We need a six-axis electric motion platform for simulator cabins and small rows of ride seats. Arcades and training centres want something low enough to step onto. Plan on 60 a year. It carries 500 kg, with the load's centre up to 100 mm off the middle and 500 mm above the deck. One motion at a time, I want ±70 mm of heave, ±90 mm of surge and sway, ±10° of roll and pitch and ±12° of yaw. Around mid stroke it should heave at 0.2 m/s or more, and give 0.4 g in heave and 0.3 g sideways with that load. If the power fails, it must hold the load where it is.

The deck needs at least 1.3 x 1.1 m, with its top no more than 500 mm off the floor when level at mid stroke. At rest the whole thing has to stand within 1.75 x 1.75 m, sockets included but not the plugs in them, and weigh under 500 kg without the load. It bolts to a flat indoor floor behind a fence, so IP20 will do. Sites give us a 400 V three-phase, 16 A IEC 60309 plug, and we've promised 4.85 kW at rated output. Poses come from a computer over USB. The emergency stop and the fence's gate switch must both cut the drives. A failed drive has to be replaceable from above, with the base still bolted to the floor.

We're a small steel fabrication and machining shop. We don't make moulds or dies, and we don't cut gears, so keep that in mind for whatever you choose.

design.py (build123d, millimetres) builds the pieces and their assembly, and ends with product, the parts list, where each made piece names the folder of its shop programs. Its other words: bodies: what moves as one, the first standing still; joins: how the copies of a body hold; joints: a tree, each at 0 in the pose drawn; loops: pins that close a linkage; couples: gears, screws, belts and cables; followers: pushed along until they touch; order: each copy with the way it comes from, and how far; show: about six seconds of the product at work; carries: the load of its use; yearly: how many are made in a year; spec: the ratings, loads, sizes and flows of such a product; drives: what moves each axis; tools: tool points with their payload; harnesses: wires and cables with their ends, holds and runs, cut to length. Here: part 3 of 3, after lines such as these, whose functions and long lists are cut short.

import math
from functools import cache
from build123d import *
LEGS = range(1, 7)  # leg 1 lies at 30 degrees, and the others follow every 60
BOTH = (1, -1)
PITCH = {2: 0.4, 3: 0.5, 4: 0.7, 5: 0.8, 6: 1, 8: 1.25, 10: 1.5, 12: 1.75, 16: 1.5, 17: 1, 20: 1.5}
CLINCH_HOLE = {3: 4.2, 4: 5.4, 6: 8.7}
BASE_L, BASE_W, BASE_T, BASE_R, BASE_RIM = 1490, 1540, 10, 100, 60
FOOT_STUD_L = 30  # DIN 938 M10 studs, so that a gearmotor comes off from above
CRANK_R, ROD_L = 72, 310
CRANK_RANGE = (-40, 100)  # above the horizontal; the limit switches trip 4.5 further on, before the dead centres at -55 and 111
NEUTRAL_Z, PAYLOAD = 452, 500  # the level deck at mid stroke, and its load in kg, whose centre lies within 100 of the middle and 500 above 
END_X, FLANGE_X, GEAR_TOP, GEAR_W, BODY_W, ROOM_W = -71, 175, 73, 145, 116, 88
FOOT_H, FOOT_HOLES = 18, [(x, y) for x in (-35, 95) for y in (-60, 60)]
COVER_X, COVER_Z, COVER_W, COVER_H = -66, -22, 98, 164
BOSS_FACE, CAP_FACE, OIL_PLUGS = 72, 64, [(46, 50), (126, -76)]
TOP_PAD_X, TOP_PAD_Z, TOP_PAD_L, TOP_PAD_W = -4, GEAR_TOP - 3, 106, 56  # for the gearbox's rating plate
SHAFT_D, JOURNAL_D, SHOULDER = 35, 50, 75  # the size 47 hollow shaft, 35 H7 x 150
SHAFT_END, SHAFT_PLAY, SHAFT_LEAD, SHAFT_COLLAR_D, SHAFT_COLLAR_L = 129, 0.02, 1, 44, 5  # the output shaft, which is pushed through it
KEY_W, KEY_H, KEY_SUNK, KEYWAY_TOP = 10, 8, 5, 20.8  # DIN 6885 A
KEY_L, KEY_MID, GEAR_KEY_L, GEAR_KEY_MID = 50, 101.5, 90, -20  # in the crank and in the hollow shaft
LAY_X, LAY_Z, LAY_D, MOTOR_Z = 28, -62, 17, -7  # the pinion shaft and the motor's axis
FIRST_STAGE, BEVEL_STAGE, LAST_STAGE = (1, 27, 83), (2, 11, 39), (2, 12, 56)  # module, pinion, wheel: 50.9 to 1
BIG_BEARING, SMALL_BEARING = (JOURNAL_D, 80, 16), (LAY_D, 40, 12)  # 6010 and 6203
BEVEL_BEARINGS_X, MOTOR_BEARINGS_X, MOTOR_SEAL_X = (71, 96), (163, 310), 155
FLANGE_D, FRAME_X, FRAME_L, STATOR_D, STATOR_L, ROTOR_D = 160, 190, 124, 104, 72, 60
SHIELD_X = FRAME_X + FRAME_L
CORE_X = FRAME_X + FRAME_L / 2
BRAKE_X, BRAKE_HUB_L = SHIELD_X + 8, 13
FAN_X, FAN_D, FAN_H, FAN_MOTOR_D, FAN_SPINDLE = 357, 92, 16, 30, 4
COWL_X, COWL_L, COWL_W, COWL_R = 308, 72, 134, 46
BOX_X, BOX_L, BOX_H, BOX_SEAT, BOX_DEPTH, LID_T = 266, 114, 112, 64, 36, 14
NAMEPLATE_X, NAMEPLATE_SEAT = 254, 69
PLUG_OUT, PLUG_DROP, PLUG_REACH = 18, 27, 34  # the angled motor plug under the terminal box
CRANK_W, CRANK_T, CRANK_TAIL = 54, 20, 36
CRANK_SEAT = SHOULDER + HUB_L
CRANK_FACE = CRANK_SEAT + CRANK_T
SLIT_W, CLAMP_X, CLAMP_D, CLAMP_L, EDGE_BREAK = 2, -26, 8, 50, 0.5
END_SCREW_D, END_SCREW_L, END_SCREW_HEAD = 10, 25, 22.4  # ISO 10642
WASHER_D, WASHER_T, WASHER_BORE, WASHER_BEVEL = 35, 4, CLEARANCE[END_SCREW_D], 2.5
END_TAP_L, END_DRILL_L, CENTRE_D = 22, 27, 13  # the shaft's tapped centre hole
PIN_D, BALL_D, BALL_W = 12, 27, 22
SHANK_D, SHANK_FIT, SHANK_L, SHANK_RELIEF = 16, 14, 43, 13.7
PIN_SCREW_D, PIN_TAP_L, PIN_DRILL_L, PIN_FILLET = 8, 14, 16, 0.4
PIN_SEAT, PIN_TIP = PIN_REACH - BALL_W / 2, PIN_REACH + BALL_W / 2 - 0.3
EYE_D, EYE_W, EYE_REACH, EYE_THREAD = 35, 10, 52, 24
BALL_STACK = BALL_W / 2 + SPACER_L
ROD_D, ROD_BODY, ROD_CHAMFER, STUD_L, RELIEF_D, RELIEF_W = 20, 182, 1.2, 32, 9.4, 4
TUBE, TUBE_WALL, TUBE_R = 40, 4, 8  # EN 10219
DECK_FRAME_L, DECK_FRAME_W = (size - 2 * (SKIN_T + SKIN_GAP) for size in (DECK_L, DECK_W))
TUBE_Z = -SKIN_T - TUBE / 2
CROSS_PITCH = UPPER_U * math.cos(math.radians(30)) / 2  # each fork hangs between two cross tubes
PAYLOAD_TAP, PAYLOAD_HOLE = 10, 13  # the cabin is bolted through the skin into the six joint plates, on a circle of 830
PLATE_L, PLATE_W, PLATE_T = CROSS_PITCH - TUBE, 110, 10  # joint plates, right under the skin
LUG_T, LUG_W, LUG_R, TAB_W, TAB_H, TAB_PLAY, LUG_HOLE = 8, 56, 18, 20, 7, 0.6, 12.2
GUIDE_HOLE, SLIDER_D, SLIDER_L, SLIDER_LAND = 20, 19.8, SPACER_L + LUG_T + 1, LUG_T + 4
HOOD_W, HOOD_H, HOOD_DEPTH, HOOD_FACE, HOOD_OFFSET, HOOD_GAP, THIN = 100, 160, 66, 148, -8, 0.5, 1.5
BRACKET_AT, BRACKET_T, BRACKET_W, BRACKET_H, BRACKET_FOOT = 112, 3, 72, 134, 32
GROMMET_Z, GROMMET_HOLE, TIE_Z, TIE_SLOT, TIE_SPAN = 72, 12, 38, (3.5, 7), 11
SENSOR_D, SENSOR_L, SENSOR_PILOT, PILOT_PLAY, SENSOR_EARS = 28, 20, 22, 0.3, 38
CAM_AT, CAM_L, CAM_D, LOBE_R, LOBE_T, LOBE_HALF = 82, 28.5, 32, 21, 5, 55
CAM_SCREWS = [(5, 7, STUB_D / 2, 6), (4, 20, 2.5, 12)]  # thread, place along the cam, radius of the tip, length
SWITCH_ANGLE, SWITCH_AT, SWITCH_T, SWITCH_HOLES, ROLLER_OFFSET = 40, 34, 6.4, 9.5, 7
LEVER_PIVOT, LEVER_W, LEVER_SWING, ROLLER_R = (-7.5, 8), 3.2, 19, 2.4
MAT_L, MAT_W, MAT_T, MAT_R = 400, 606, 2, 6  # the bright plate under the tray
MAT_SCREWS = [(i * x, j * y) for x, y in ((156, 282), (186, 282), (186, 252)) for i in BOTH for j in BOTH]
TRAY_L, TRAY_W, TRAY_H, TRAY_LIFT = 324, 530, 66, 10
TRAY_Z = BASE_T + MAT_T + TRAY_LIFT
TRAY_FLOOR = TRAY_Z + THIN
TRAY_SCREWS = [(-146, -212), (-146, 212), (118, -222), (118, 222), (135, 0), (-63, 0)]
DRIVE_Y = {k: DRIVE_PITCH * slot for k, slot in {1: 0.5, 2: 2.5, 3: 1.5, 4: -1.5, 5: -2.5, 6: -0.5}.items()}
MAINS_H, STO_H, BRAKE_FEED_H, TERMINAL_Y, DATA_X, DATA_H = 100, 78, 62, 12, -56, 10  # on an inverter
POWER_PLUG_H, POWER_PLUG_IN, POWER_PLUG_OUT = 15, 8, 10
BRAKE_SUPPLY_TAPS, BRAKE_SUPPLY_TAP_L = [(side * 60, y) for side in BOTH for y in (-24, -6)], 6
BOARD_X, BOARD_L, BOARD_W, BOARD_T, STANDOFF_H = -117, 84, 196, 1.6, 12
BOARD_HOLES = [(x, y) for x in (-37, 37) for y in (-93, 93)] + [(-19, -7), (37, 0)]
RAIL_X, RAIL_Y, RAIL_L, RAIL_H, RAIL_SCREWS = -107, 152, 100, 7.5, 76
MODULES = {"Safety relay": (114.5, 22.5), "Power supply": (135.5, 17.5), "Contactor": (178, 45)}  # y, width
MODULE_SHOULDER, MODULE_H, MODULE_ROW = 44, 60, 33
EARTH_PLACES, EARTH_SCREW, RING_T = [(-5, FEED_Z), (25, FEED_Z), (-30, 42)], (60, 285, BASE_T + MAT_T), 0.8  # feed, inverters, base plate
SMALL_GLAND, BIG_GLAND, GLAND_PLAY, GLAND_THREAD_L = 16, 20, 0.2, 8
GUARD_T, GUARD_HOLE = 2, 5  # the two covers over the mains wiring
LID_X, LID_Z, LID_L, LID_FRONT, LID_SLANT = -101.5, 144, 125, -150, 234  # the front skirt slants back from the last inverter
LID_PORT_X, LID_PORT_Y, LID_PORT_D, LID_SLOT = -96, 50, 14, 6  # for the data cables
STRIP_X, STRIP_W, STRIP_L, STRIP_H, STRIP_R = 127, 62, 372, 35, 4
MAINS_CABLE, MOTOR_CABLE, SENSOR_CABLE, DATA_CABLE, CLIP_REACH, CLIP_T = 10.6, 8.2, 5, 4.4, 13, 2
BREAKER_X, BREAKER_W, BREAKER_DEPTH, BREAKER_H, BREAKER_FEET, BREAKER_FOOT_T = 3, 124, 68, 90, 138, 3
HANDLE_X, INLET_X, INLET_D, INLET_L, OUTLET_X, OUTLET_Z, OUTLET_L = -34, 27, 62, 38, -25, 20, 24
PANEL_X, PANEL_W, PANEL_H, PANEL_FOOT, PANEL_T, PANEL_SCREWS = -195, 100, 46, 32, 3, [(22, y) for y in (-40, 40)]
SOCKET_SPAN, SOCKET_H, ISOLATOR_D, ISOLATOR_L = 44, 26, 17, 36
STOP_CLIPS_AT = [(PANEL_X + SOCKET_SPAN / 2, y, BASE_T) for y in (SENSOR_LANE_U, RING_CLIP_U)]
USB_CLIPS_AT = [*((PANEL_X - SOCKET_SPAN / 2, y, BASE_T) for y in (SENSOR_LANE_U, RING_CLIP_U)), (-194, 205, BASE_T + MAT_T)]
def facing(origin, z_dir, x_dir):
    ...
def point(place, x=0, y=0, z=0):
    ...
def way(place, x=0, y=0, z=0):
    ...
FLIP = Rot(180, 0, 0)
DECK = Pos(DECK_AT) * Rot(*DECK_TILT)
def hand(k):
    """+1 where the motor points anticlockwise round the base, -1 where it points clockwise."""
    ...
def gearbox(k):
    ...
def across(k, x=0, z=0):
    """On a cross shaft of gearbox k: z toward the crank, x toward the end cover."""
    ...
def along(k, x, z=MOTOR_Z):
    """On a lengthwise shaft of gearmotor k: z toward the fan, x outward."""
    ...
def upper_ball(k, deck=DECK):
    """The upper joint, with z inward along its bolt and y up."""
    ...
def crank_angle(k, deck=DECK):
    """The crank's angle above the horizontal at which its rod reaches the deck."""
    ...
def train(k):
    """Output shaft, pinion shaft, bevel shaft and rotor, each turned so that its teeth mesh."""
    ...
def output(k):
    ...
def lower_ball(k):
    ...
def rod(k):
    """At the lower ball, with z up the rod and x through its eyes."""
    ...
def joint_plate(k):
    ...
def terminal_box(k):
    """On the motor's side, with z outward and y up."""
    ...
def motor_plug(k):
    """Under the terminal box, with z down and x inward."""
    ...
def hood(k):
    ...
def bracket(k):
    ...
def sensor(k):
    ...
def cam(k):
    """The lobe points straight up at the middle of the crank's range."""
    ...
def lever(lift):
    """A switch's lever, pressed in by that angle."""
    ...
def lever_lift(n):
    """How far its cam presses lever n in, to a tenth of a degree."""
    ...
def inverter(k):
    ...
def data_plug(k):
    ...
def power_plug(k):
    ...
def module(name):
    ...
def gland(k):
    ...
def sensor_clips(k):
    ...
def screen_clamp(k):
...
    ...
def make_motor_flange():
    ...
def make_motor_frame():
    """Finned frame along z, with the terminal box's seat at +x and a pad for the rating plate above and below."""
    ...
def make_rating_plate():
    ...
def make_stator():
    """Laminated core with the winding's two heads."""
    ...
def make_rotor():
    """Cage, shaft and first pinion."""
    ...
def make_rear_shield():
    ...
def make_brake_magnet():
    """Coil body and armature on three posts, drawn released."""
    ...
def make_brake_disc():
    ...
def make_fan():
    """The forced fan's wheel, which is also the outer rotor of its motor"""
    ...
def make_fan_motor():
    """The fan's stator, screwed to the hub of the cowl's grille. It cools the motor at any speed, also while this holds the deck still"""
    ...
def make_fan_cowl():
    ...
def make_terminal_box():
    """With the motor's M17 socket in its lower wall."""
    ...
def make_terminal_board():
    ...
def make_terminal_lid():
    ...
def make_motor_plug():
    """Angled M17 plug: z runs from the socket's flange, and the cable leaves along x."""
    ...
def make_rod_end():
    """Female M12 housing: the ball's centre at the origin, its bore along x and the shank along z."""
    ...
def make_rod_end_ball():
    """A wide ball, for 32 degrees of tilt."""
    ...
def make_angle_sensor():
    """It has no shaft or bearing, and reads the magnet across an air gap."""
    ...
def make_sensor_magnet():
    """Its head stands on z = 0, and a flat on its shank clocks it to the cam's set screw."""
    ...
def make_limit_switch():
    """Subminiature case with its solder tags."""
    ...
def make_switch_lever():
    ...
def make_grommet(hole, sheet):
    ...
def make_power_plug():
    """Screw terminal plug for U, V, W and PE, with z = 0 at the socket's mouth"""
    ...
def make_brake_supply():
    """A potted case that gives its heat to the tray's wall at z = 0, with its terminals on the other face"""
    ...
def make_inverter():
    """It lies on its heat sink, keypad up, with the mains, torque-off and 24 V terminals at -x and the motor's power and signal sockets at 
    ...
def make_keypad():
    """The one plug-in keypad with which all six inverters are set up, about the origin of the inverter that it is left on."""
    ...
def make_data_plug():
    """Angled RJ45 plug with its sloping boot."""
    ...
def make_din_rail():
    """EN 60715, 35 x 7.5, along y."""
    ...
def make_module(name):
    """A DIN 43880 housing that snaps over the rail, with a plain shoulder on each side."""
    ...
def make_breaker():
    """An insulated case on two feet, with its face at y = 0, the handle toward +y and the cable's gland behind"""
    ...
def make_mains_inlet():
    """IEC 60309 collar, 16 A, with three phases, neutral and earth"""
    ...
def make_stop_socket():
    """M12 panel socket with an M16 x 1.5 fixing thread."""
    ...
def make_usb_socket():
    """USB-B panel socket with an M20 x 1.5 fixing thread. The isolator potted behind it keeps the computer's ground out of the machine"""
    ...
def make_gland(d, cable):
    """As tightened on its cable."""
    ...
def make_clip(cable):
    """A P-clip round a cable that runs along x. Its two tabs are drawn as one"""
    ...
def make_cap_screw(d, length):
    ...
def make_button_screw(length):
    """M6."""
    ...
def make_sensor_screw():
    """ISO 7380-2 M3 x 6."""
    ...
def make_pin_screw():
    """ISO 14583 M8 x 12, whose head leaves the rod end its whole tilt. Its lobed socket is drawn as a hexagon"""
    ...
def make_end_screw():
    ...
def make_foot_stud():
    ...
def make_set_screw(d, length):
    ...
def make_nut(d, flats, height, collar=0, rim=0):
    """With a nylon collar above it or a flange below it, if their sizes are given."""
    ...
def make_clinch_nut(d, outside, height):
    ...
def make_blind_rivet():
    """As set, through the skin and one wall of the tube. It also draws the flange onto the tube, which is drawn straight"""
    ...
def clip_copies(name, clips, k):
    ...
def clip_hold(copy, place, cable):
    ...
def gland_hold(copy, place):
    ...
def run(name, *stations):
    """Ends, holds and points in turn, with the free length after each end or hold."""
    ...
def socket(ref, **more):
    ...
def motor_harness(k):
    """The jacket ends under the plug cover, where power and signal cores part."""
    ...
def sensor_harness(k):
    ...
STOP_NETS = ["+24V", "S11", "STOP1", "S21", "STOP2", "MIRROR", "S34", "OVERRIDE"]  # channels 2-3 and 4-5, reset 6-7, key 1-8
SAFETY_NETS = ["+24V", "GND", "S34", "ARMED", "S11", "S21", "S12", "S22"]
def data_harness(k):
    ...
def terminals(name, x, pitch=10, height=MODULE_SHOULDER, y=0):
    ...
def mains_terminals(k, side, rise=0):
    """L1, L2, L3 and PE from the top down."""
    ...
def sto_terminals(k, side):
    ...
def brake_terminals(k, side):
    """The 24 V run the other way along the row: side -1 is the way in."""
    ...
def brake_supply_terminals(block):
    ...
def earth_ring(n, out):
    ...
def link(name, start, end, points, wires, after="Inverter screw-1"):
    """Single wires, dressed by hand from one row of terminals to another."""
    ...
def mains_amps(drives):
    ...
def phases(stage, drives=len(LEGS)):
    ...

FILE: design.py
def brake_rail(drives):
    return [(net, f"1.5 mm2 {colour}", (BRAKE_AMPS + FAN_AMPS) * drives) for net, colour in (("BRAKE_24V", "red"), ("BRAKE_0V", "white"))]


def control(*nets):
    return [(net, f"AWG24 {colour}", 0.5) for net, colour in nets]


def inverter_loops(name, block, x, height, wires):
    """From each inverter to the next in the row; wires(n) feed the n that follow."""
    return [link(f"{name} {n}", block(a, -1), block(b, 1), [(x, DRIVE_Y[k] + side * TERMINAL_Y, TRAY_FLOOR + height) for k, side in ((a, -1), (b, 1))], wires(len(LEGS) - n))
            for n, (a, b) in enumerate(zip(INVERTER_ROW, INVERTER_ROW[1:]), 1)]


def mains_harness():
    """From the main switch, under motor 2, into the tray."""
    amps, outlet = mains_amps(len(LEGS)), point(BREAKER, OUTLET_X, -BREAKER_DEPTH - OUTLET_L, OUTLET_Z)
    cores = list(enumerate([*((f"L{n}_FUSED", colour, amps) for n, colour in enumerate(PHASE_COLOURS, 1)), ("N", "blue", 0.2), ("PE", "green-yellow", 0)], 1))
    return {"name": "Mains", "after": "Clip screw-1",
            "ends": {"switch": {"on": "Breaker-1", "by": "mould", "at": outlet, "out": (0, -1, 0)},
                     "strip": {"by": "strip", "at": point(FEED_GLAND, z=-16), "along": (0, -1, 0)},
                     "contactor": terminals("Contactor", -MODULE_ROW + 5), "earth": earth_ring(1, (-1, 0, 0))},
            "holds": {"clip": clip_hold("Mains cable clip-1", MAINS_CLIP, MAINS_CABLE), "gland": gland_hold("Mains gland-1", FEED_GLAND)},
            "runs": [run("Mains", "switch", (-28, 590, 18), "clip", "gland", "strip"),
                     {"via": run("Mains in", "strip", (-74, 225, 66), (-92, 222, 118), (-135, 178, 118), "contactor"), "dressed": True},
                     {"via": run("Earth in", "strip", (-66, 226, 66), (-52, 224, 126), (-48, 248, 126), (-48, 258, 66), "earth"), "dressed": True}],
            "cables": [{"kind": "5x2.5 cable 600 V", "d": MAINS_CABLE, "from": "switch", "to": "strip",
                        "cores": [[net, str(pin), str(pin), colour, load] for pin, (net, colour, load) in cores]}],
            "wires": [[net, f"strip.{pin}", "earth.1" if net == "PE" else f"contactor.{pin}", f"2.5 mm2 {colour} 600 V", load] for pin, (net, colour, load) in cores]}


def rim_lead(copy, place, depth=GLAND_THREAD_L):
    return {"on": copy, "by": "mould", "at": point(place, z=-depth), "out": way(place, z=-1)}


def rim_holds(first, count):
    start = len(SENSOR_CLIPS) - len(RIM_CLIPS) + first
    return {f"clip{n}": clip_hold(f"Sensor cable clip-{start + n}", SENSOR_CLIPS[start + n - 1], SENSOR_CABLE) for n in range(1, count + 1)}


def stop_harness():
    return {"name": "Stop", "after": "Clip screw-1",
            "ends": {"socket": rim_lead("Stop socket-1", STOP_SOCKET), "board": socket("J6", fitted_in_place=True)},
            "holds": {**rim_holds(len(USB_CLIPS_AT), len(STOP_CLIPS_AT)), "gland": gland_hold("Signal gland-1", STOP_GLAND)},
            "runs": [run("Stop", "socket", "clip1", "clip2", "gland", (-154, 205, 78), (-154, 140, 92), (-143, 102, 92), "board")],
            "cables": [{"kind": "8x0.14 cable", "d": SENSOR_CABLE, "from": "socket", "to": "board",
                        "cores": [[net, str(pin), str(pin), colour, 0.05] for pin, (net, colour) in enumerate(zip(STOP_NETS, CORE_COLOURS), 1)]}]}


def usb_harness():
    return {"name": "USB", "after": "Clip screw-1", "ends": {"socket": rim_lead("USB socket-1", USB_SOCKET, ISOLATOR_L), "board": socket("J4")}, "holds": rim_holds(0, len(USB_CLIPS_AT)),
            "runs": [run("USB", "socket", "clip1", "clip2", "clip3", (-203, 160, 33), (-240, 95, 58), (-252, 40, 56), (-222, 3, 45), "board")],
            "cables": [{"kind": "USB cable", "d": SENSOR_CABLE, "from": "socket", "to": "board", "amps": 0.1}]}


DRIVE_AMPS, BRAKE_SUPPLY_AMPS, BRAKE_AMPS, FAN_AMPS = 1.7, 0.6, 1, 0.25
PHASE_COLOURS, CORE_COLOURS = ("brown", "black", "grey"), ("red", "black", "green", "yellow", "brown", "blue", "white", "violet")
EARTH = [("PE", "2.5 mm2 green-yellow 600 V", 0)]
TORQUE_OFF = control(("STO_A", "orange"), ("STO_0V", "black"), ("STO_B", "yellow"))
INVERTER_ROW = sorted(LEGS, key=DRIVE_Y.get, reverse=True)
SAFETY_INPUTS = {**terminals("Safety relay", MODULE_ROW), "pins": {str(n + 1): point(module("Safety relay"), MODULE_ROW + 10 * (n // 4 - 0.5), 5 * (n % 4 - 1.5), MODULE_SHOULDER)
                                                                   for n in range(len(SAFETY_NETS))}}
harnesses = [
    *(harness(k) for harness in (motor_harness, sensor_harness, data_harness) for k in LEGS),
    mains_harness(), stop_harness(), usb_harness(),
    link("Supply feed", terminals("Contactor", -MODULE_ROW - 5, y=-10), terminals("Power supply", -MODULE_ROW, 9), [(-145, 168, 104), (-140, 136, 104)],
         [("L3_FUSED", "2.5 mm2 grey 600 V", 0.2), ("N", "2.5 mm2 blue 600 V", 0.2)]),
    link("Inverter feed", terminals("Contactor", MODULE_ROW, y=5), mains_terminals(2, 1, 0.5), [(-74, 183, 127)], phases("DRIVE")),
    link("Inverter earth", earth_ring(2, (0, 0, 1)), mains_terminals(2, 1, -1.5), [(25, 260, 112), (-62, 259, 112), (-62, 175, 112)], EARTH),
    link("Base earth", earth_ring(3, (1, 0, 0)), {"on": "Earth screw-1", "by": "ring M6", "at": EARTH_SCREW, "out": (-1, 0, 0), "row": (0, 0, 1)},
         [(-5, 268, 42), (32, 285, 15)], EARTH, after="Earth screw-1"),
    *inverter_loops("Mains loop", mains_terminals, -68, MAINS_H, lambda drives: phases("DRIVE", drives) + EARTH),
    link("Brake mains", mains_terminals(INVERTER_ROW[-1], -1, -0.5), brake_supply_terminals("mains"), [(-59, -172, 119), (-106, -128, 104), (-106, -70, 100)],
         phases("DRIVE", 0)[1:] + EARTH),
    link("Brake earth", brake_supply_terminals("zero"), brake_supply_terminals("earth"), [(-112, -56, 70), (-112, -56, 94)], [("BRAKE_0V>PE", "1.5 mm2 green-yellow", 0)]),
    link("Brake feed", brake_supply_terminals("out"), brake_terminals(INVERTER_ROW[-1], -1), [(-108, -70, 68), (-108, -126, 72), (-59, -173, 85)], brake_rail(len(LEGS))),
    *inverter_loops("Brake loop", brake_terminals, -61, BRAKE_FEED_H, lambda drives: brake_rail(len(LEGS) - drives)),
    link("Logic supply", terminals("Power supply", MODULE_ROW, 5), socket("J1"), [(-74, 135, 120), (-111, 88, 120)], control(("VIN", "red"), ("GND", "black"))),
    link("Safety", SAFETY_INPUTS, socket("J2"), [(-74, 114, 98), (-95, 88, 98)], control(*zip(SAFETY_NETS, CORE_COLOURS))),
    link("Torque off", terminals("Safety relay", 16, 5, MODULE_H), sto_terminals(2, 1), [(-91, 115, 110), (-88, 148, 106), (-66, 160, 96), (-64, 174, 101)], TORQUE_OFF),
    *inverter_loops("Torque off loop", sto_terminals, -60, STO_H, lambda _: TORQUE_OFF),
    link("Coil", terminals("Safety relay", -16, 5, MODULE_H), terminals("Contactor", 16, 5, MODULE_H), [(-123, 115, 108), (-91, 178, 108)],
         control(("COIL", "orange"), ("COIL_0V", "black"))),
    link("Mirror", terminals("Contactor", -16, 5, MODULE_H, -14), socket("J3"), [(-123, 164, 118), (-120, 88, 118)], control(("+24V", "red"), ("MIRROR", "violet"))),
]


# ---------------------------------------------------------------- pieces, bodies and order

def copies(name, count, first=1):
    return [f"{name}-{n}" for n in range(first, first + count)]


def of_leg(k, *names, rows=(0,)):
    """Leg k's copies of these pieces. Pieces that a leg has several of are numbered in rows of six."""
    return [f"{name}-{k + 6 * row}" for name in names for row in rows]


def thread(d, start, end, male=False):
    return {"male": male, "d": d, "pitch": PITCH[d], "from": start, "to": end}


def gland_thread(d):
    return thread(d, (0, 0, 0), (0, 0, -GLAND_THREAD_L), True)


def made(name, material, finish, *threads):
    return {name: {"folder": name.lower().replace(" ", "_"), "material": material, "finish": finish, **({"threads": list(threads)} if threads else {})}}


def bought(what, material, finish, grams, *threads):
    return {"bought": what, "material": material, "finish": finish, "grams": grams, **({"threads": list(threads)} if threads else {})}


def standard(name):
    return {"bought": name, "finish": "zinc steel"}


S235, DC01, STAINLESS, FREE_CUTTING = "mild steel S235", "steel DC01", "stainless steel 304", "free-cutting steel 11SMnPb30"
ALLOY_STEEL, GEAR_STEEL, BEARING_STEEL, DIE_CAST, NBR = "alloy steel 42CrMo4", "case-hardening steel 16MnCr5", "bearing steel 100Cr6", "aluminium A380", "rubber NBR"
BLACK, DECK_BLACK, GREY = "#1c1c1c paint", "#2e2e2e paint", "#707070 paint"
GEARMOTOR = ("helical-bevel gearmotor KA47B / 71M4: gearbox 50.9:1, hollow shaft 35, motor 0.55 kW 400 V 1.55 A 1380 rpm with PTC thermistor, "
             "brake 10 N m 24 V 1 A, forced fan 24 V 0.25 A, IP55")
ROD_END = "rod end M12 female, high misalignment 32 degrees, PTFE lined"
ANGLE_SENSOR = "touchless Hall angle encoder, 200 degrees in 12 bits, two crossed outputs, 5 V 20 mA, bears 1.5 of offset"
MAIN_SWITCH = "enclosed lockable main switch and circuit breaker, 3 poles, 400 V 16 A, with IEC 60309 inlet and cable"
LIMIT_SWITCH = "subminiature limit switch with sprung roller lever, trips at 3 mm of 5, 30 V 0.1 A"

GEARMOTOR_PARTS = {  # body, copies in one gearmotor, material, finish, grams, threads
    "Gear housing": ("base", 1, "cast iron", GREY, 12500),
    "Gear cover": ("base", 1, "cast iron", GREY, 520),
    "Output bearing": ("base", 2, BEARING_STEEL, "steel", 260),
    "Output seal": ("base", 2, NBR, GREY, 25),
    "Pinion bearing": ("base", 2, BEARING_STEEL, "steel", 65),
    "Closing cap": ("base", 2, DC01, GREY, 15),
    "Bevel bearing": ("base", 2, BEARING_STEEL, "steel", 65),
    "Motor flange": ("base", 1, DIE_CAST, GREY, 620),
    "Motor seal": ("base", 1, NBR, "black rubber", 8),
    "Motor bearing": ("base", 2, BEARING_STEEL, "steel", 65),
    "Motor frame": ("base", 1, DIE_CAST, GREY, 1200),
    "Rating plate": ("base", 2, STAINLESS, "stainless steel", 20),
    "Stator": ("base", 1, "electrical steel M400-50A", "copper", 3800),
    "Rear shield": ("base", 1, "cast iron", GREY, 780),
    "Brake magnet": ("base", 1, S235, "zinc steel", 900),
    "Fan cowl": ("base", 1, DC01, GREY, 290),
    "Terminal box": ("base", 1, DIE_CAST, GREY, 310, thread(17, (0, -BOX_H / 2 - 8, PLUG_OUT), (0, -BOX_H / 2, PLUG_OUT), True)),
    "Terminal board": ("base", 1, "bakelite", "brass", 60),
    "Terminal lid": ("base", 1, DIE_CAST, GREY, 190),
    "Hollow shaft": ("crank", 1, "steel C45", "steel", 1310),
    "Output wheel": ("crank", 1, GEAR_STEEL, "steel", 1430),
    "Pinion shaft": ("pinion shaft", 1, GEAR_STEEL, "steel", 270),
    "Bevel wheel": ("pinion shaft", 1, GEAR_STEEL, "steel", 510),
    "Bevel shaft": ("bevel shaft", 1, GEAR_STEEL, "steel", 140),
    "First wheel": ("bevel shaft", 1, GEAR_STEEL, "steel", 560),
    "Rotor": ("rotor", 1, "steel C45", "steel", 2100),
    "Brake disc": ("rotor", 1, "phenolic laminate", "dark grey plastic", 60),
    "Fan motor": ("base", 1, DIE_CAST, GREY, 70),
    "Fan": ("fan", 1, "PP", "black plastic", 50),
}

pieces = {
    **made("Base plate", S235, BLACK, *[thread(6, (x, y, BASE_T), (x, y, 0)) for x, y in BASE_TAPS],
           *[thread(10, point(place, z=BASE_T), point(place)) for place in FEET]),
    **made("Output shaft", ALLOY_STEEL, "blackened steel", thread(END_SCREW_D, (0, 0, SHAFT_END), (0, 0, SHAFT_END - END_TAP_L))),
    **made("Crank", "steel C45", "blackened steel", thread(CLAMP_D, point(CLAMP, z=-(CRANK_W + SLIT_W) / 2), point(CLAMP, z=-CRANK_W))),
    **made("End washer", FREE_CUTTING, "zinc steel"),
    **made("Crank pin", ALLOY_STEEL, "blackened steel", thread(SHANK_D, (0, 0, -SHANK_L), (0, 0, -SHANK_FIT - RELIEF_W), True),
           thread(PIN_SCREW_D, (0, 0, PIN_TIP), (0, 0, PIN_TIP - PIN_TAP_L))),
    **made("Cone spacer", ALLOY_STEEL, "zinc steel"),
    **made("Sliding spacer", ALLOY_STEEL, "zinc steel"),
    **made("Push rod", "steel C45", BLACK, *[thread(PIN_D, (0, 0, end * (ROD_BODY / 2 + STUD_L)), (0, 0, end * (ROD_BODY / 2 + RELIEF_W)), True) for end in BOTH]),
    **made("Deck skin", S235, DECK_BLACK),
    **made("Side tube", S235, BLACK),
    **made("End tube", S235, BLACK),
    **made("Cross tube", S235, BLACK),
    **made("Slant joint plate", S235, BLACK, thread(PAYLOAD_TAP, (*SLANT_TAP, PLATE_T / 2), (*SLANT_TAP, -PLATE_T / 2))),
    **made("Square joint plate", S235, BLACK, thread(PAYLOAD_TAP, (0, 0, PLATE_T / 2), (0, 0, -PLATE_T / 2))),
    **made("Joint lug", S235, BLACK),
    **made("Guide lug", S235, BLACK),
    **made("Limit cam", FREE_CUTTING, "zinc steel", *[thread(d, (CAM_D / 2, 0, z), (tip, 0, z)) for d, z, tip, _ in CAM_SCREWS]),
    **made("Sensor bracket", S235, "zinc steel", *[thread(d, (0, y, z), (BRACKET_T, y, z)) for d, y, z in BRACKET_TAPS]),
    **made("Sensor cover", DC01, BLACK),
    **made("Tray plate", STAINLESS, "stainless steel"),
    **made("Socket panel", S235, "zinc steel"),
    **made("Electronics tray", DC01, "zinc steel"),  # soft enough for its steel clinch nuts and studs
    **made("Mains cover", STAINLESS, "stainless steel"),
    **made("Plug cover", STAINLESS, "stainless steel"),
    **made("Controller board", "FR4", "green plastic"),
    **{name: bought(GEARMOTOR, *part[2:]) for name, part in GEARMOTOR_PARTS.items()},
    "Motor plug": bought("angled M17 power plug with coupling nut and screen ring, 3 + PE + 5 poles, 630 V 8 A", "zinc", "black plastic", 70, thread(17, (0, 0, 0), (0, 0, 8))),
    "Foot stud": bought("stud DIN 938 M10x30", "bolt steel 23MnB4", "zinc steel", 21, thread(10, (0, 0, BASE_T), (0, 0, 0), True),
                        thread(10, (0, 0, BASE_T + 4), (0, 0, BASE_T + FOOT_STUD_L), True)),
    "Foot nut": bought("serrated flange nut DIN 6923 M10", "bolt steel 23MnB4", "zinc steel", 11, thread(10, (0, 0, 0), (0, 0, 10))),
    "Shaft key": bought(f"parallel key DIN 6885 A {KEY_W}x{KEY_H}x{KEY_L}", "steel C45", "steel", 30),
    "Gearbox key": bought(f"parallel key DIN 6885 A {KEY_W}x{KEY_H}x{GEAR_KEY_L}", "steel C45", "steel", 55),
    "Clamp screw": standard(f"ISO4762 M{CLAMP_D}x{CLAMP_L}"),
    "Rod end": bought(ROD_END, ALLOY_STEEL, "zinc steel", 75, thread(PIN_D, (0, 0, EYE_REACH), (0, 0, EYE_REACH - EYE_THREAD))),
    "Rod end ball": bought(ROD_END, BEARING_STEEL, "chrome", 50),
    "Jam nut": standard("ISO4032 M12"),
    "End screw": standard(f"ISO10642 M{END_SCREW_D}x{END_SCREW_L}"),  # 35 N m
    "Pin nut": bought("nylon-insert nut ISO 10512 M16 x 1.5, class 10", "bolt steel 23MnB4", "blackened steel", 36, thread(SHANK_D, (0, 0, 0), (0, 0, 14.9))),  # 170 N m
    "Pin screw": bought("pan head screw ISO 14583 M8x12, class 8.8", "bolt steel 23MnB4", "zinc steel", 11, thread(PIN_SCREW_D, (0, 0, 0), (0, 0, -12), True)),  # 22 N m
    "Fork bolt": standard("ISO4762 M12x90"),  # class 10.9, zinc flake, 65 N m
    "Joint nut": bought("full-height nylon-insert nut ISO 7040 M12, class 10", "bolt steel 23MnB4", "zinc steel", 17, thread(PIN_D, (0, 0, 0), (0, 0, 10.8))),
    "Rivet": {**bought("blind rivet ISO 15979 4.8x12, black", "cold-heading steel C10C", "blackened steel", 2), "set": True},
    "Cam key": bought("parallel key DIN 6885 A 6x6x14", "steel C45", "steel", 4),
    "Cam set screw": standard("ISO4026 M5x6"),
    "Sensor set screw": standard("ISO4026 M4x12"),
    "Bracket screw": standard("ISO7380 M6x12"),
    "Angle sensor": bought(ANGLE_SENSOR, "PBT-GF30", "black plastic", 40),
    "Sensor magnet": bought("position magnet for the touchless encoder, on a shank of 6 with a flat", "stainless steel 303", "stainless steel", 5),
    "Sensor screw": bought("flanged button screw M3x6", "bolt steel 23MnB4", "zinc steel", 0.6, thread(3, (0, 0, 0), (0, 0, -6), True)),
    "Limit switch": bought(LIMIT_SWITCH, "PBT-GF30", "black plastic", 1.6),
    "Switch lever": bought(LIMIT_SWITCH, STAINLESS, "stainless steel", 0.3),
    "Switch screw": standard("ISO4762 M2x10"),
    "Grommet": bought("grommet 9 x 12 for 3 mm sheet", "rubber EPDM", "black rubber", 1),
    "Cover screw": standard("ISO4762 M6x10"),
    "Plate screw": standard("ISO4762 M6x10"),
    "Tray spacer": bought("spacer sleeve 6.4 x 12 x 10", FREE_CUTTING, "zinc steel", 6),
    "Tray screw": standard("ISO7380 M6x20"),
    "Clinch nut M4": standard("CLINCH M4"),
    "Clinch nut M6": standard("CLINCH M6"),
    "Inverter": bought("vector inverter 0.75 kW, 400 V three-phase, 2.3 A, with two-channel safe torque off, fused safe brake and fan outputs from an outside 24 V feed, "
                       "thermistor input, 20 A loop-through terminals, fan, mains filter, braking resistor and CANopen", "PC-ABS V0", "#4a4a4a plastic", 1200),
    "Power plug": bought("pluggable screw terminal plug, 7.62 pitch, 4 poles, 630 V 16 A", "PA6 V0", "black plastic", 8),
    "Brake supply": bought("potted power supply 400 V to 24 V 10 A 240 W with fuses, cooled through its base", DIE_CAST, "aluminium", 520,
                           *[thread(4, (x, y, 0), (x, y, BRAKE_SUPPLY_TAP_L)) for x, y in BRAKE_SUPPLY_TAPS]),
    "Supply screw": standard("ISO4762 M4x6"),
    "Keypad": bought("plug-in keypad for the inverters", "PC-ABS V0", "black plastic", 45),
    "Inverter screw": standard("ISO4762 M4x8"),
    "Data plug": bought("angled screened RJ45 plug with boot", "PC", "light grey plastic", 8),
    "Standoff": standard("STANDOFF M3x12"),
    "Board screw": standard("ISO4762 M3x6"),
    "DIN rail": bought("DIN rail EN 60715 35 x 7.5 x 100", "galvanised steel DX51D", "zinc steel", 35),
    "Rail screw": standard("ISO4762 M4x6"),
    "Breaker": bought(MAIN_SWITCH, "PA6 V0", "black plastic", 520),
    "Contactor": bought("contactor, 4 poles, 400 V 25 A, with mirror contact and twin push-in terminals, suppressed coil 24 V 2.4 W", "PA6 V0", "light grey plastic", 300),
    "Power supply": bought("DIN rail power supply 230 V to 24 V 15 W with fuse", "PC V0", "dark grey plastic", 80),
    "Safety relay": bought("two-channel safety relay 24 V 2 W, with monitored reset and three pulse-tested outputs of 2 A", "PA6 V0", "yellow plastic", 150),
    "Mains inlet": bought(MAIN_SWITCH, "PA6 V0", "red plastic", 90),
    "Rim screw": standard("ISO7380 M6x12"),
    "Earth stud": standard("STUD M5x12"),
    "Earth nut": standard("ISO7040 M5"),
    "Earth screw": standard("ISO4762 M6x12"),
    "Stop socket": bought("M12 panel socket, 8 poles, with cable, for the emergency stop button", "brass C360", "chrome", 20, gland_thread(SMALL_GLAND)),
    "USB socket": bought("USB-B panel socket with full-speed isolator and cable", "PA6", "black plastic", 24, gland_thread(BIG_GLAND)),
    "Cable gland": bought("EMC cable gland M16 x 1.5 for 5 to 10 mm, with a contact ring on the screen", "brass C360", "chrome", 26, gland_thread(SMALL_GLAND)),
    "Signal gland": bought("cable gland M16 x 1.5 for 3 to 7 mm", "PA6", "black plastic", 8, gland_thread(SMALL_GLAND)),
    "Mains gland": bought("cable gland M20 x 1.5 for 7 to 13 mm", "PA6", "black plastic", 11, gland_thread(BIG_GLAND)),
    "Gland nut": bought("gland lock nut M16 x 1.5", "brass C360", "chrome", 4, thread(SMALL_GLAND, (0, 0, 0), (0, 0, 4))),
    "Big gland nut": bought("gland lock nut M20 x 1.5", "brass C360", "chrome", 6, thread(BIG_GLAND, (0, 0, 0), (0, 0, 4))),
    "Mains cable clip": bought("cable P-clip 11 mm", "PA6", "black plastic", 1),
    "Motor cable clip": bought("cable P-clip 8 mm", "PA6", "black plastic", 1),
    "Sensor cable clip": bought("cable P-clip 5 mm", "PA6", "black plastic", 1),
    "Screen clamp": bought("tinned screen-bonding P-clip 5 mm", "copper", "zinc steel", 4),
    "Clip screw": standard("ISO7380 M6x10"),
    "Guard screw": standard("ISO4762 M4x6"),
    "Split grommet": bought("split grommet 11 x 14 for 2 mm sheet", "rubber EPDM", "black rubber", 1),  # drawn without its split
}


def gearmotor_copies(k, body=None):
    return [copy for name, part in GEARMOTOR_PARTS.items() if body in (None, part[0]) for copy in of_leg(k, name, rows=range(part[1]))]


def fork_copies(k):
    return [f"Rod end ball-{k + 6}", *of_leg(k, "Cone spacer", "Sliding spacer", "Fork bolt", "Joint nut")]


JOINT_PLATES = {1: ("Slant joint plate-1", 5), 2: ("Square joint plate-1", 3), 3: ("Slant joint plate-2", 1),
                4: ("Slant joint plate-3", 1), 5: ("Square joint plate-2", 3), 6: ("Slant joint plate-4", 5)}  # with the first of its two cross tubes

bodies = {"base": ["Base plate-1"]}
bodies["deck"] = ["Deck skin-1", *copies("Side tube", 2), *copies("End tube", 2), *copies("Cross tube", 6), *(plate for plate, _ in JOINT_PLATES.values()),
                  *copies("Joint lug", 6), *copies("Guide lug", 6), *copies("Rivet", len(RIVETS)), *(copy for k in LEGS for copy in fork_copies(k))]
joints, loops, couples, followers, drives = [], [], [], [], []
# The deck frame is MIG welded in a jig: the cross tubes are slid against the joint plates, the lugs of each fork stand on a stepped mandrel,
# and the seams under the skin are ground flush. Screws and studs that have no lock nut get medium threadlocker.
joins = [[side, tube, "weld"] for side in copies("Side tube", 2) for tube in copies("End tube", 2) + copies("Cross tube", 6)]
joins += [[copy, "Electronics tray-1", "press"] for copy in copies("Clinch nut M4", 18) + copies("Clinch nut M6", 4) + copies("Standoff", 6) + copies("Earth stud", 3)]
joins += [[f"{name}-1", "DIN rail-1", "snap"] for name in MODULES] + [["Keypad-1", "Inverter-1", "snap"]]

for k in LEGS:
    bodies[f"crank {k}"] = of_leg(k, "Crank", "Output shaft", "Gearbox key", "Shaft key", "Clamp screw", "End washer", "End screw", "Crank pin", "Pin nut", "Rod end ball",
                                  "Pin screw", "Limit cam", "Cam key", "Cam set screw", "Sensor set screw", "Sensor magnet") + gearmotor_copies(k, "crank")
    bodies[f"rod {k}"] = of_leg(k, "Push rod") + of_leg(k, "Rod end", "Jam nut", rows=(0, 1))
    crosswise, lengthwise = way(gearbox(k), y=1), way(gearbox(k), x=1)
    joints.append({"name": f"crank {k}", "type": "hinge", "on": "base", "moves": f"crank {k}", "at": point(gearbox(k)), "axis": crosswise,
                   "range": [round(limit - crank_angle(k), 1) for limit in CRANK_RANGE]})
    for name, shaft, axis, driver, ratio, gears in (
            ("pinion shaft", "pinion", crosswise, "crank", -LAST_STAGE[2] / LAST_STAGE[1], ("Pinion shaft", "Output wheel")),
            ("bevel shaft", "bevel", lengthwise, "pinion shaft", hand(k) * BEVEL_STAGE[2] / BEVEL_STAGE[1], ("Bevel shaft", "Bevel wheel")),
            ("rotor", "rotor", lengthwise, "bevel shaft", -FIRST_STAGE[2] / FIRST_STAGE[1], ("Rotor", "First wheel"))):
        bodies[f"{name} {k}"] = gearmotor_copies(k, name)
        joints.append({"name": f"{name} {k}", "type": "hinge", "on": "base", "moves": f"{name} {k}", "at": point(train(k)[shaft]), "axis": axis})
        couples.append({"follows": f"{name} {k}", "drive": f"{driver} {k}", "ratio": ratio, "between": of_leg(k, *gears), "unit": True})
    bodies[f"fan {k}"] = gearmotor_copies(k, "fan")
    joints.append({"name": f"fan {k}", "type": "hinge", "on": "base", "moves": f"fan {k}", "at": point(along(k, FAN_X)), "axis": lengthwise})
    joints.append({"name": f"lower ball {k}", "type": "ball", "on": f"crank {k}", "moves": f"rod {k}", "at": point(lower_ball(k)), "axis": way(lower_ball(k), z=1)})
    if k == 6:
        joints.append({"name": "upper ball 6", "type": "ball", "on": "rod 6", "moves": "deck", "at": point(upper_ball(k)), "axis": way(upper_ball(k), z=1)})
    else:
        loops.append({"type": "ball", "between": [f"rod {k}", "deck"], "at": point(upper_ball(k)), "axis": way(upper_ball(k), z=1)})
    for n in (k, k + 6):
        bodies[f"lever {n}"] = [f"Switch lever-{n}"]
        joints.append({"name": f"lever {n}", "type": "hinge", "on": "base", "moves": f"lever {n}", "at": point(SWITCHES[n - 1], *LEVER_PIVOT),
                       "axis": way(SWITCHES[n - 1], z=-1), "range": [round(limit - lever_lift(n), 1) for limit in (0, LEVER_SWING)]})
        followers.append({"joint": f"lever {n}", "between": [f"Switch lever-{n}", f"Limit cam-{k}"], "toward": -1})
    # 3.8 N m and 1380 rpm through 50.9:1 at 95 %; the inverter gives 1.6 times that torque for a short while, within 7 N m per millimetre of the rod's lever.
    drives.append({"joint": f"crank {k}", "by": of_leg(k, "Stator", "Rotor"), "rated": 184, "peak": 295, "speed": 162, "brake": True})
    plate, first_tube = JOINT_PLATES[k]
    joins += [[plate, other, "weld"] for other in copies("Cross tube", 2, first_tube) + of_leg(k, "Joint lug", "Guide lug")]
    joins += [[*of_leg(k, "Crank", "Output shaft"), "clamp"], *([*of_leg(k, plug, "Inverter"), "snap"] for plug in ("Data plug", "Power plug"))]

UP, DOWN = Vector(0, 0, 1), Vector(0, 0, -1)


def put(names, direction, travel):
    return {"put": [names] if isinstance(names, str) else names, "from": direction, "travel": travel}


def drive_steps(k):
    """The gearmotor goes down over its studs, the shaft is pushed through it from outside, and the crank, with the pin tightened on the bench, is keyed, drawn home and clamped."""
    inward, crosswise = way(across(k), z=1), way(gearbox(k), y=1)
    return [put(of_leg(k, "Foot stud", rows=range(4)), UP, 20),
            put(gearmotor_copies(k), UP, 250),
            *({"put": of_leg(k, "Foot nut", rows=rows), "path": [UP * 13, crosswise * 40 * side]} for rows, side in (((0, 2), -1), ((1, 3), 1))),
            {"group": f"shaft {k}", "steps": [{"put": [f"Output shaft-{k}"]}, put(f"Gearbox key-{k}", way(output(k), x=1), 15)]},
            put(f"@shaft {k}", -inward, SHAFT_END + SHOULDER + 10),
            put(f"Shaft key-{k}", way(output(k), x=1), 15),
            {"group": f"crank arm {k}", "steps": [{"put": [f"Crank-{k}"]}, put(f"Crank pin-{k}", inward, 50), put(f"Pin nut-{k}", -inward, 45)]},
            put(f"@crank arm {k}", inward, 65),
            put(f"End washer-{k}", inward, 15), put(f"End screw-{k}", inward, 30),
            put(f"Clamp screw-{k}", way(output(k), y=1), 50)]


def sensor_steps(k):
    outward, lobe = way(bracket(k), x=1), way(cam(k), x=1)
    return [{"put": [f"Cam key-{k}"], "path": [way(output(k), x=1) * 6, outward * 30]},
            put(f"Limit cam-{k}", outward, 30),
            put(f"Sensor magnet-{k}", outward, 20),
            put(of_leg(k, "Cam set screw", "Sensor set screw"), lobe, 20),
            {"group": f"sensor {k}", "steps": [
                {"put": [f"Sensor bracket-{k}"]},
                put(f"Grommet-{k}", outward, 15),
                put(f"Angle sensor-{k}", outward, 30),
                put(of_leg(k, "Sensor screw", rows=(0, 1)), outward, 30),
                put(of_leg(k, "Limit switch", "Switch lever", rows=(0, 1)), -outward, 30),
                put(of_leg(k, "Switch screw", rows=range(4)), -outward, 30)]},
            put(f"@sensor {k}", outward, 60),
            put(of_leg(k, "Bracket screw", rows=(0, 1)), UP, 30)]


def rod_steps(k):
    """The rod is set to length and locked, then screwed onto its crank pin."""
    up, inward = way(rod(k), z=1), way(across(k), z=1)
    return [{"group": f"push rod {k}", "steps": [
                {"put": [f"Push rod-{k}"]},
                put(f"Jam nut-{k}", -up, 40), put(f"Jam nut-{k + 6}", up, 40),
                put(of_leg(k, "Rod end", "Rod end ball"), -up, 30), put(of_leg(k + 6, "Rod end", "Rod end ball"), up, 30)]},
            put(f"@push rod {k}", inward, 30),
            put(f"Pin screw-{k}", inward, 20)]


def gland_steps(copy, nut, place, depth=GLAND_THREAD_L):
    return [put(copy, way(place, z=1), depth + 12), put(nut, way(place, z=-1), depth + 4)]


def rim_steps():
    clips = copies("Sensor cable clip", len(RIM_CLIPS), len(SENSOR_CLIPS) - len(RIM_CLIPS) + 1)
    outer = [clips[0], clips[len(USB_CLIPS_AT)]]
    return [{"group": "sockets", "steps": [{"put": ["Socket panel-1"]}, *gland_steps("Stop socket-1", "Gland nut-8", STOP_SOCKET),
                                           *gland_steps("USB socket-1", "Big gland nut-2", USB_SOCKET, ISOLATOR_L)]},
            put(outer, (0, 1, 0), 110), put([clip for clip in clips if clip not in outer] + ["Mains cable clip-1"], UP, 80),
            put("@sockets", UP, 60), put(["Breaker-1", "Mains inlet-1"], (0, 1, 0), 110), put(copies("Rim screw", len(RIM_BOLTS)), UP, 20)]


def tray_steps():
    """The tray is fitted and wired on the bench."""
    rear = way(FEED_GLAND, z=1)
    return [{"put": ["Electronics tray-1"]},
            put(copies("Clinch nut M4", 16) + copies("Clinch nut M6", 4) + copies("Standoff", 6), DOWN, 20),
            put(copies("Clinch nut M4", 2, 17), (1, 0, 0), 20),
            put(copies("Earth stud", 2), rear, 20), put("Earth stud-3", -rear, 20),
            *(step for k in LEGS for step in gland_steps(f"Cable gland-{k}", f"Gland nut-{k}", gland(k))),
            *gland_steps("Signal gland-1", "Gland nut-7", STOP_GLAND), *gland_steps("Mains gland-1", "Big gland nut-1", FEED_GLAND),
            put("DIN rail-1", UP, 80), put(copies("Rail screw", 2), UP, 80),
            *(put(f"{name}-1", UP, 80) for name in MODULES),
            {"put": ["Controller board-1"], "path": [UP * 3, (15, 0, 0), UP * 90]}, put(copies("Board screw", 6), UP, 20),
            put("Brake supply-1", UP, 80), put(copies("Supply screw", len(BRAKE_SUPPLY_BOLTS)), (-1, 0, 0), 15),
            put(copies("Inverter", 6), UP, 100), put(copies("Inverter screw", 12), UP, 20),
            {"put": copies("Power plug", 6), "path": [(POWER_PLUG_IN + 4, 0, 0), UP * 170]},
            put(copies("Earth nut", 2), -rear, 15)]


def cable_steps(k):
    outward, clips = way(bracket(k), x=1), clip_copies("Sensor cable clip", sensor_clips, k)
    return [put(clips[:2], outward, 90), put([*clips[2:], f"Screen clamp-{k}"], UP, 80), {"put": [f"Motor plug-{k}"], "path": [DOWN * 10, outward * 90]}]


def deck_steps():
    up, lengthwise, crosswise = way(DECK, z=1), way(DECK, x=1), way(DECK, y=1)
    return [{"put": ["Side tube-1"]},
            put(copies("Cross tube", 6), -up, 60), put("Side tube-2", -crosswise, 60),
            put("End tube-1", lengthwise, 60), put("End tube-2", -lengthwise, 60),
            put([plate for plate, _ in JOINT_PLATES.values()], up, 30),
            put(copies("Joint lug", 6) + copies("Guide lug", 6), -up, 60),
            put("Deck skin-1", up, 80),
            *(put(copies("Rivet", count, first), way(RIVETS[first - 1], z=1), 20) for first, count in ((1, 9), (10, 11), (21, 9), (30, 11)))]


def fork_steps(k):
    inward, aside, down = way(upper_ball(k), z=1), way(upper_ball(k), x=-hand(k)), way(DECK, z=-1)
    return [{"put": [f"Cone spacer-{k}"], "path": [aside * 30, aside * 40 + down * 20, inward * -450]},
            put(f"Sliding spacer-{k}", inward, 28),
            {"put": [f"Fork bolt-{k}"], "path": [inward * 92, aside * 70 + down * 20, inward * -600]},
            {"put": [f"Joint nut-{k}"], "path": [inward * -22, down * 40]}]


# Plugs come on their cables, and clips go round a cable before they are screwed down. Here each is put by itself
order = [{"put": ["Base plate-1"]},
         *(step for k in LEGS for step in drive_steps(k) + sensor_steps(k)),
         put("Tray plate-1", UP, 250), put(copies("Plate screw", len(MAT_SCREWS)), UP, 30), put(copies("Tray spacer", len(TRAY_SCREWS)), UP, 30),
         *(step for k in LEGS for step in rod_steps(k)),
         {"group": "electronics", "steps": tray_steps()}, put("@electronics", UP, 500), put(copies("Tray screw", len(TRAY_SCREWS)), UP, 25),
         put(copies("Motor cable clip", len(MOTOR_CLIPS)), UP, 80),
         *(step for k in LEGS for step in cable_steps(k)), *rim_steps(),
         put(copies("Clip screw", len(CLIP_SCREWS)), UP, 15),
         put("Earth nut-3", way(FEED_GLAND, z=1), 15), put("Earth screw-1", UP, 20),
         put("Plug cover-1", UP, 80), put(copies("Guard screw", 2), UP, 20),
         put("Mains cover-1", UP, 170), put(copies("Guard screw", 2, 3), (-1, 0, 0), 15), put(copies("Split grommet", 2), UP, 15),
         put(copies("Data plug", 6), UP, 25), put("Keypad-1", UP, 25),
         put(copies("Sensor cover", 6), UP, 170), put(copies("Cover screw", 12), UP, 20),
         {"group": "deck", "steps": deck_steps()}, put("@deck", way(DECK, z=1), 200),
         *(step for k in LEGS for step in fork_steps(k))]


def move_to(x=0, y=0, z=0, roll=0, pitch=0, yaw=0, seconds=0.7):
    deck = Pos(x, y, NEUTRAL_Z + z) * Rot(roll, pitch, yaw)
    return {"move": {f"crank {k}": round(crank_angle(k, deck) - crank_angle(k), 1) for k in LEGS}, "seconds": seconds}


show = [move_to(), move_to(z=-65), move_to(z=70, seconds=1), move_to(roll=8), move_to(roll=-8), move_to(pitch=-8), move_to(pitch=8),
        move_to(x=35), move_to(y=35), move_to(yaw=8), move_to(yaw=-8), {"move": {f"crank {k}": 0 for k in LEGS}, "seconds": 0.8}]

if __name__ == "__main__":
    def placed(piece, places):
        return [place * piece for place in places]

    def on_legs(piece, *places):
        return [place(k) * piece for place in places for k in LEGS]

    def both_sides(reach, x=0, z=0):
        return [lambda k: across(k, x, z) * Pos(0, 0, reach), lambda k: across(k, x, z) * FLIP * Pos(0, 0, reach)]

    def behind(wall, *places):
        return [place * Pos(0, 0, -wall) * FLIP for place in places]

    def cam_screw(_, z, tip, length):
        return lambda k: cam(k) * Pos(tip + length, 0, z) * Plane.YZ.location

    small_bearing = make_bearing(*SMALL_BEARING)
    assembly = Compound(children=[
        Location() * make_base_plate(),  # Base plate-1
        *on_legs(make_gear_housing(), gearbox),  # Gear housing
        *on_legs(make_gear_cover(), lambda k: gearbox(k) * facing((COVER_X, 0, COVER_Z), (-1, 0, 0), (0, -1, 0))),  # Gear cover
        *on_legs(make_output_shaft(), output),  # Output shaft
        *on_legs(make_gearbox_key(), output),  # Gearbox key
        *on_legs(make_hollow_shaft(), output),  # Hollow shaft
        *on_legs(make_output_wheel(), output),  # Output wheel
        *on_legs(make_bearing(*BIG_BEARING), *both_sides(ROOM_W / 2)),  # Output bearing
        *on_legs(make_lip_seal(*BIG_BEARING[:2], 8), *both_sides(BOSS_FACE - 9)),  # Output seal
        *on_legs(make_pinion_shaft(), lambda k: train(k)["pinion"]),  # Pinion shaft
        *on_legs(make_bevel_wheel(), lambda k: train(k)["pinion"] * FLIP),  # Bevel wheel
        *on_legs(small_bearing, *both_sides(ROOM_W / 2, LAY_X, LAY_Z)),  # Pinion bearing
        *on_legs(make_closing_cap(), *both_sides(CAP_FACE - 8, LAY_X, LAY_Z)),  # Closing cap
        *on_legs(make_bevel_shaft(), lambda k: train(k)["bevel"]),  # Bevel shaft
        *on_legs(make_first_wheel(), lambda k: train(k)["bevel"]),  # First wheel
        *placed(small_bearing, [along(k, x, LAY_Z) for x in BEVEL_BEARINGS_X for k in LEGS]),  # Bevel bearing
        *on_legs(make_motor_flange(), lambda k: along(k, 0)),  # Motor flange
        *on_legs(make_lip_seal(*SMALL_BEARING[:2], 7), lambda k: along(k, MOTOR_SEAL_X)),  # Motor seal
        *placed(small_bearing, [along(k, x) for x in MOTOR_BEARINGS_X for k in LEGS]),  # Motor bearing
        *on_legs(make_motor_frame(), lambda k: along(k, FRAME_X)),  # Motor frame
        *on_legs(make_rating_plate(), lambda k: gearbox(k) * Pos(NAMEPLATE_X, 0, MOTOR_Z + NAMEPLATE_SEAT), lambda k: gearbox(k) * Pos(TOP_PAD_X, 0, TOP_PAD_Z)),  # Rating plate
        *on_legs(make_stator(), lambda k: along(k, CORE_X)),  # Stator
        *on_legs(make_rotor(), lambda k: train(k)["rotor"]),  # Rotor
        *on_legs(make_rear_shield(), lambda k: along(k, SHIELD_X)),  # Rear shield
        *on_legs(make_brake_disc(), lambda k: train(k)["rotor"] * Pos(0, 0, BRAKE_X)),  # Brake disc
        *on_legs(make_brake_magnet(), lambda k: along(k, BRAKE_X)),  # Brake magnet
        *on_legs(make_fan(), lambda k: along(k, FAN_X)),  # Fan
        *on_legs(make_fan_motor(), lambda k: along(k, FAN_X)),  # Fan motor
        *on_legs(make_fan_cowl(), lambda k: along(k, COWL_X)),  # Fan cowl
        *on_legs(make_terminal_box(), terminal_box),  # Terminal box
        *on_legs(make_terminal_board(), lambda k: terminal_box(k) * Pos(0, 0, 7)),  # Terminal board
        *on_legs(make_terminal_lid(), lambda k: terminal_box(k) * Pos(0, 0, BOX_DEPTH)),  # Terminal lid
        *on_legs(make_motor_plug(), motor_plug),  # Motor plug
        *placed(make_foot_stud(), FEET),  # Foot stud
        *placed(make_nut(10, 15, 10, rim=21.8), [place * Pos(0, 0, BASE_T + FOOT_H) for place in FEET]),  # Foot nut
        *on_legs(make_shaft_key(), output),  # Shaft key
        *on_legs(make_crank(), lambda k: output(k) * Pos(0, 0, CRANK_SEAT)),  # Crank
        *on_legs(make_cap_screw(CLAMP_D, CLAMP_L), lambda k: output(k) * Pos(0, 0, CRANK_SEAT) * CLAMP),  # Clamp screw
        *on_legs(make_end_washer(), lambda k: output(k) * Pos(0, 0, CRANK_FACE)),  # End washer
        *on_legs(make_end_screw(), lambda k: output(k) * Pos(0, 0, CRANK_FACE + WASHER_T)),  # End screw
        *on_legs(make_crank_pin(), lambda k: output(k) * Pos(CRANK_R, 0, CRANK_FACE)),  # Crank pin
        *on_legs(make_nut(SHANK_D, 24, 14.9, collar=4.2), lambda k: output(k) * Pos(CRANK_R, 0, CRANK_SEAT) * FLIP),  # Pin nut
        *on_legs(make_pin_screw(), lambda k: lower_ball(k) * Pos(0, 0, BALL_W / 2)),  # Pin screw
        *on_legs(make_push_rod(), lambda k: rod(k) * Pos(0, 0, ROD_L / 2)),  # Push rod
        *placed(make_rod_end(), EYES),  # Rod end
        *placed(make_nut(PIN_D, 18, 10.8), [place * Pos(0, 0, EYE_REACH) * Rot(0, 0, 30) for place in EYES]),  # Jam nut
        *placed(make_rod_end_ball(), BALLS),  # Rod end ball
        *on_legs(make_cone_spacer(), lambda k: upper_ball(k) * Pos(0, 0, -BALL_STACK)),  # Cone spacer
        *on_legs(make_sliding_spacer(), lambda k: upper_ball(k) * Pos(0, 0, BALL_W / 2 + SLIDER_L) * FLIP),  # Sliding spacer
        *on_legs(make_cap_screw(PIN_D, 90), lambda k: upper_ball(k) * Pos(0, 0, BALL_W / 2 + SLIDER_L)),  # Fork bolt
        *on_legs(make_nut(PIN_D, 18, 10.8, collar=4.1), lambda k: upper_ball(k) * FLIP * Pos(0, 0, BALL_STACK + LUG_T)),  # Joint nut
        DECK * make_deck_skin(),  # Deck skin-1
        *placed(make_side_tube(), [DECK * Rot(0, 0, turn) * Pos(0, (DECK_FRAME_W - TUBE) / 2, TUBE_Z) for turn in (0, 180)]),  # Side tube
        *placed(make_end_tube(), [DECK * Rot(0, 0, turn) * Pos(0, (DECK_FRAME_L - TUBE) / 2, TUBE_Z) for turn in (-90, 90)]),  # End tube
        *placed(make_cross_tube(), [DECK * Pos((n - 2.5) * CROSS_PITCH, 0, TUBE_Z) * Rot(0, 0, 90) for n in range(6)]),  # Cross tube

        *placed(make_slant_joint_plate(), map(joint_plate, (1, 3, 4, 6))),  # Slant joint plate
        *placed(make_square_joint_plate(), map(joint_plate, (2, 5))),  # Square joint plate
        *on_legs(make_joint_lug(), lambda k: upper_ball(k) * Pos(0, 0, -BALL_STACK - LUG_T / 2)),  # Joint lug
        *on_legs(make_guide_lug(), lambda k: upper_ball(k) * Pos(0, 0, BALL_STACK + LUG_T / 2)),  # Guide lug
        *placed(make_blind_rivet(), RIVETS),  # Rivet
        *on_legs(make_cam_key(), output),  # Cam key
        *on_legs(make_limit_cam(), cam),  # Limit cam
        *on_legs(make_set_screw(5, 6), cam_screw(*CAM_SCREWS[0])),  # Cam set screw
        *on_legs(make_set_screw(4, 12), cam_screw(*CAM_SCREWS[1])),  # Sensor set screw
        *on_legs(make_sensor_bracket(), bracket),  # Sensor bracket
        *placed(make_button_screw(12), map(Pos, BRACKET_BOLTS)),  # Bracket screw
        *on_legs(make_angle_sensor(), sensor),  # Angle sensor
        *on_legs(make_sensor_magnet(), lambda k: cam(k) * Pos(0, 0, CAM_L)),  # Sensor magnet
        *placed(make_sensor_screw(), [sensor(k) * Pos(side * SENSOR_EARS / 2, 0, 3) for side in BOTH for k in LEGS]),  # Sensor screw
        *placed(make_limit_switch(), SWITCHES),  # Limit switch
        *placed(make_switch_lever(), [place * lever(lever_lift(n)) for n, place in enumerate(SWITCHES, 1)]),  # Switch lever
        *placed(make_cap_screw(2, 10), [bracket(k) * Pos(-SWITCH_T, p.Y, p.Z) * Rot(0, -90, 0) for p in SWITCH_SCREWS for k in LEGS]),  # Switch screw
        *on_legs(make_grommet(GROMMET_HOLE, BRACKET_T), lambda k: bracket(k) * Pos(0, 0, GROMMET_Z) * Plane.YZ.location),  # Grommet
        *on_legs(make_sensor_cover(), hood),  # Sensor cover
        *placed(make_cap_screw(6, 10), map(Pos, HOOD_BOLTS)),  # Cover screw
        Pos(0, 0, BASE_T) * make_tray_plate(),  # Tray plate-1
        *placed(make_cap_screw(6, 10), [Pos(x, y, BASE_T + MAT_T) for x, y in MAT_SCREWS]),  # Plate screw
        *placed(ring(6.4, 12, 0, TRAY_LIFT), [Pos(x, y, BASE_T + MAT_T) for x, y in TRAY_SCREWS]),  # Tray spacer
        Pos(0, 0, TRAY_Z) * make_electronics_tray(),  # Electronics tray-1
        *placed(make_button_screw(20), [Pos(x, y, TRAY_FLOOR) for x, y in TRAY_SCREWS]),  # Tray screw
        *placed(make_clinch_nut(4, 7.9, 2), [Pos(x, y, TRAY_Z) * FLIP for x, y in DRIVE_BOLTS + RAIL_BOLTS + STRIP_BOLTS]
                + [place * Pos(0, 0, -THIN) * FLIP for place in LID_BOLTS]),  # Clinch nut M4
        *placed(make_clinch_nut(6, 11, 4), [Pos(x, y, TRAY_Z) * FLIP for x, y in TRAY_CLIP_BOLTS]),  # Clinch nut M6
        *on_legs(make_inverter(), inverter),  # Inverter
        *placed(make_cap_screw(4, 8), [Pos(x, y, TRAY_FLOOR + 3) for x, y in DRIVE_BOLTS]),  # Inverter screw
        *on_legs(make_data_plug(), data_plug),  # Data plug
        *on_legs(make_power_plug(), power_plug),  # Power plug
        BRAKE_SUPPLY * make_brake_supply(),  # Brake supply-1
        *placed(make_cap_screw(4, 6), BRAKE_SUPPLY_BOLTS),  # Supply screw
        inverter(1) * make_keypad(),  # Keypad-1
        *placed(ring(3, CLINCH_HOLE[3], 0, STANDOFF_H), [Pos(BOARD_X + x, y, TRAY_Z) for x, y in BOARD_HOLES]),  # Standoff
        BOARD * make_controller_board(),  # Controller board-1
        *placed(make_cap_screw(3, 6), [BOARD * Pos(x, y, BOARD_T) for x, y in BOARD_HOLES]),  # Board screw
        Pos(RAIL_X, RAIL_Y, TRAY_FLOOR) * make_din_rail(),  # DIN rail-1
        *placed(make_cap_screw(4, 6), [Pos(x, y, TRAY_FLOOR + 1) for x, y in RAIL_BOLTS]),  # Rail screw
        module("Contactor") * make_module("Contactor"),  # Contactor-1
        module("Power supply") * make_module("Power supply"),  # Power supply-1
        module("Safety relay") * make_module("Safety relay"),  # Safety relay-1
        BREAKER * make_breaker(),  # Breaker-1
        BREAKER * facing((INLET_X, 0, BREAKER_H / 2), (0, 1, 0), (1, 0, 0)) * make_mains_inlet(),  # Mains inlet-1
        PANEL * make_socket_panel(),  # Socket panel-1
        *placed(make_button_screw(12), map(Pos, RIM_BOLTS)),  # Rim screw
        *placed(ring(0, 5, 0, 12), EARTH_STUDS),  # Earth stud
        *placed(make_nut(5, 8, 4.7, collar=1.5), [place * Pos(0, 0, THIN + RING_T) for place in EARTH_STUDS]),  # Earth nut
        Pos(EARTH_SCREW) * Pos(0, 0, RING_T) * make_cap_screw(6, 12),  # Earth screw-1
        STOP_SOCKET * make_stop_socket(),  # Stop socket-1
        USB_SOCKET * make_usb_socket(),  # USB socket-1
        *on_legs(make_gland(SMALL_GLAND, MOTOR_CABLE), gland),  # Cable gland
        STOP_GLAND * make_gland(SMALL_GLAND, SENSOR_CABLE),  # Signal gland-1
        FEED_GLAND * make_gland(BIG_GLAND, MAINS_CABLE),  # Mains gland-1
        *placed(make_nut(SMALL_GLAND, 19, 4), behind(THIN, *map(gland, LEGS), STOP_GLAND) + behind(PANEL_T, STOP_SOCKET)),  # Gland nut
        *placed(make_nut(BIG_GLAND, 24, 4), behind(THIN, FEED_GLAND) + behind(PANEL_T, USB_SOCKET)),  # Big gland nut
        MAINS_CLIP * make_clip(MAINS_CABLE),  # Mains cable clip-1
        *placed(make_clip(MOTOR_CABLE), MOTOR_CLIPS),  # Motor cable clip
        *placed(make_clip(SENSOR_CABLE), SENSOR_CLIPS),  # Sensor cable clip
        *on_legs(make_clip(SENSOR_CABLE), screen_clamp),  # Screen clamp
        *placed(make_button_screw(10), map(Pos, CLIP_SCREWS)),  # Clip screw
        LID * make_mains_cover(),  # Mains cover-1
        *placed(make_grommet(LID_PORT_D, GUARD_T), [Pos(LID_PORT_X, side * LID_PORT_Y, LID_Z - GUARD_T) for side in BOTH]),  # Split grommet
        Pos(STRIP_X, 0, TRAY_FLOOR + STRIP_H) * make_plug_cover(),  # Plug cover-1
        *placed(make_cap_screw(4, 6), [place * Pos(0, 0, GUARD_T) for place in [Pos(x, y, TRAY_FLOOR) for x, y in STRIP_BOLTS] + LID_BOLTS]),  # Guard screw
    ])

product = {
    "name": "6DOF electric motion platform",
    "yearly": 60,
    "pieces": pieces,
    "bodies": bodies,
    "joins": joins,
    "joints": joints,
    "loops": loops,
    "couples": couples,
    "followers": followers,
    "drives": drives,
    "tools": [{"on": "Deck skin-1", "at": point(DECK), "payload_kg": PAYLOAD}],
    "carries": [{"on": ["Deck skin-1"], "newtons": PAYLOAD * 9.81}],
    "harnesses": harnesses,
    "order": order,
    "show": show,
    "spec": {"grams": 450000, "volts": 400, "watts": 4850, "ip": 20},
}
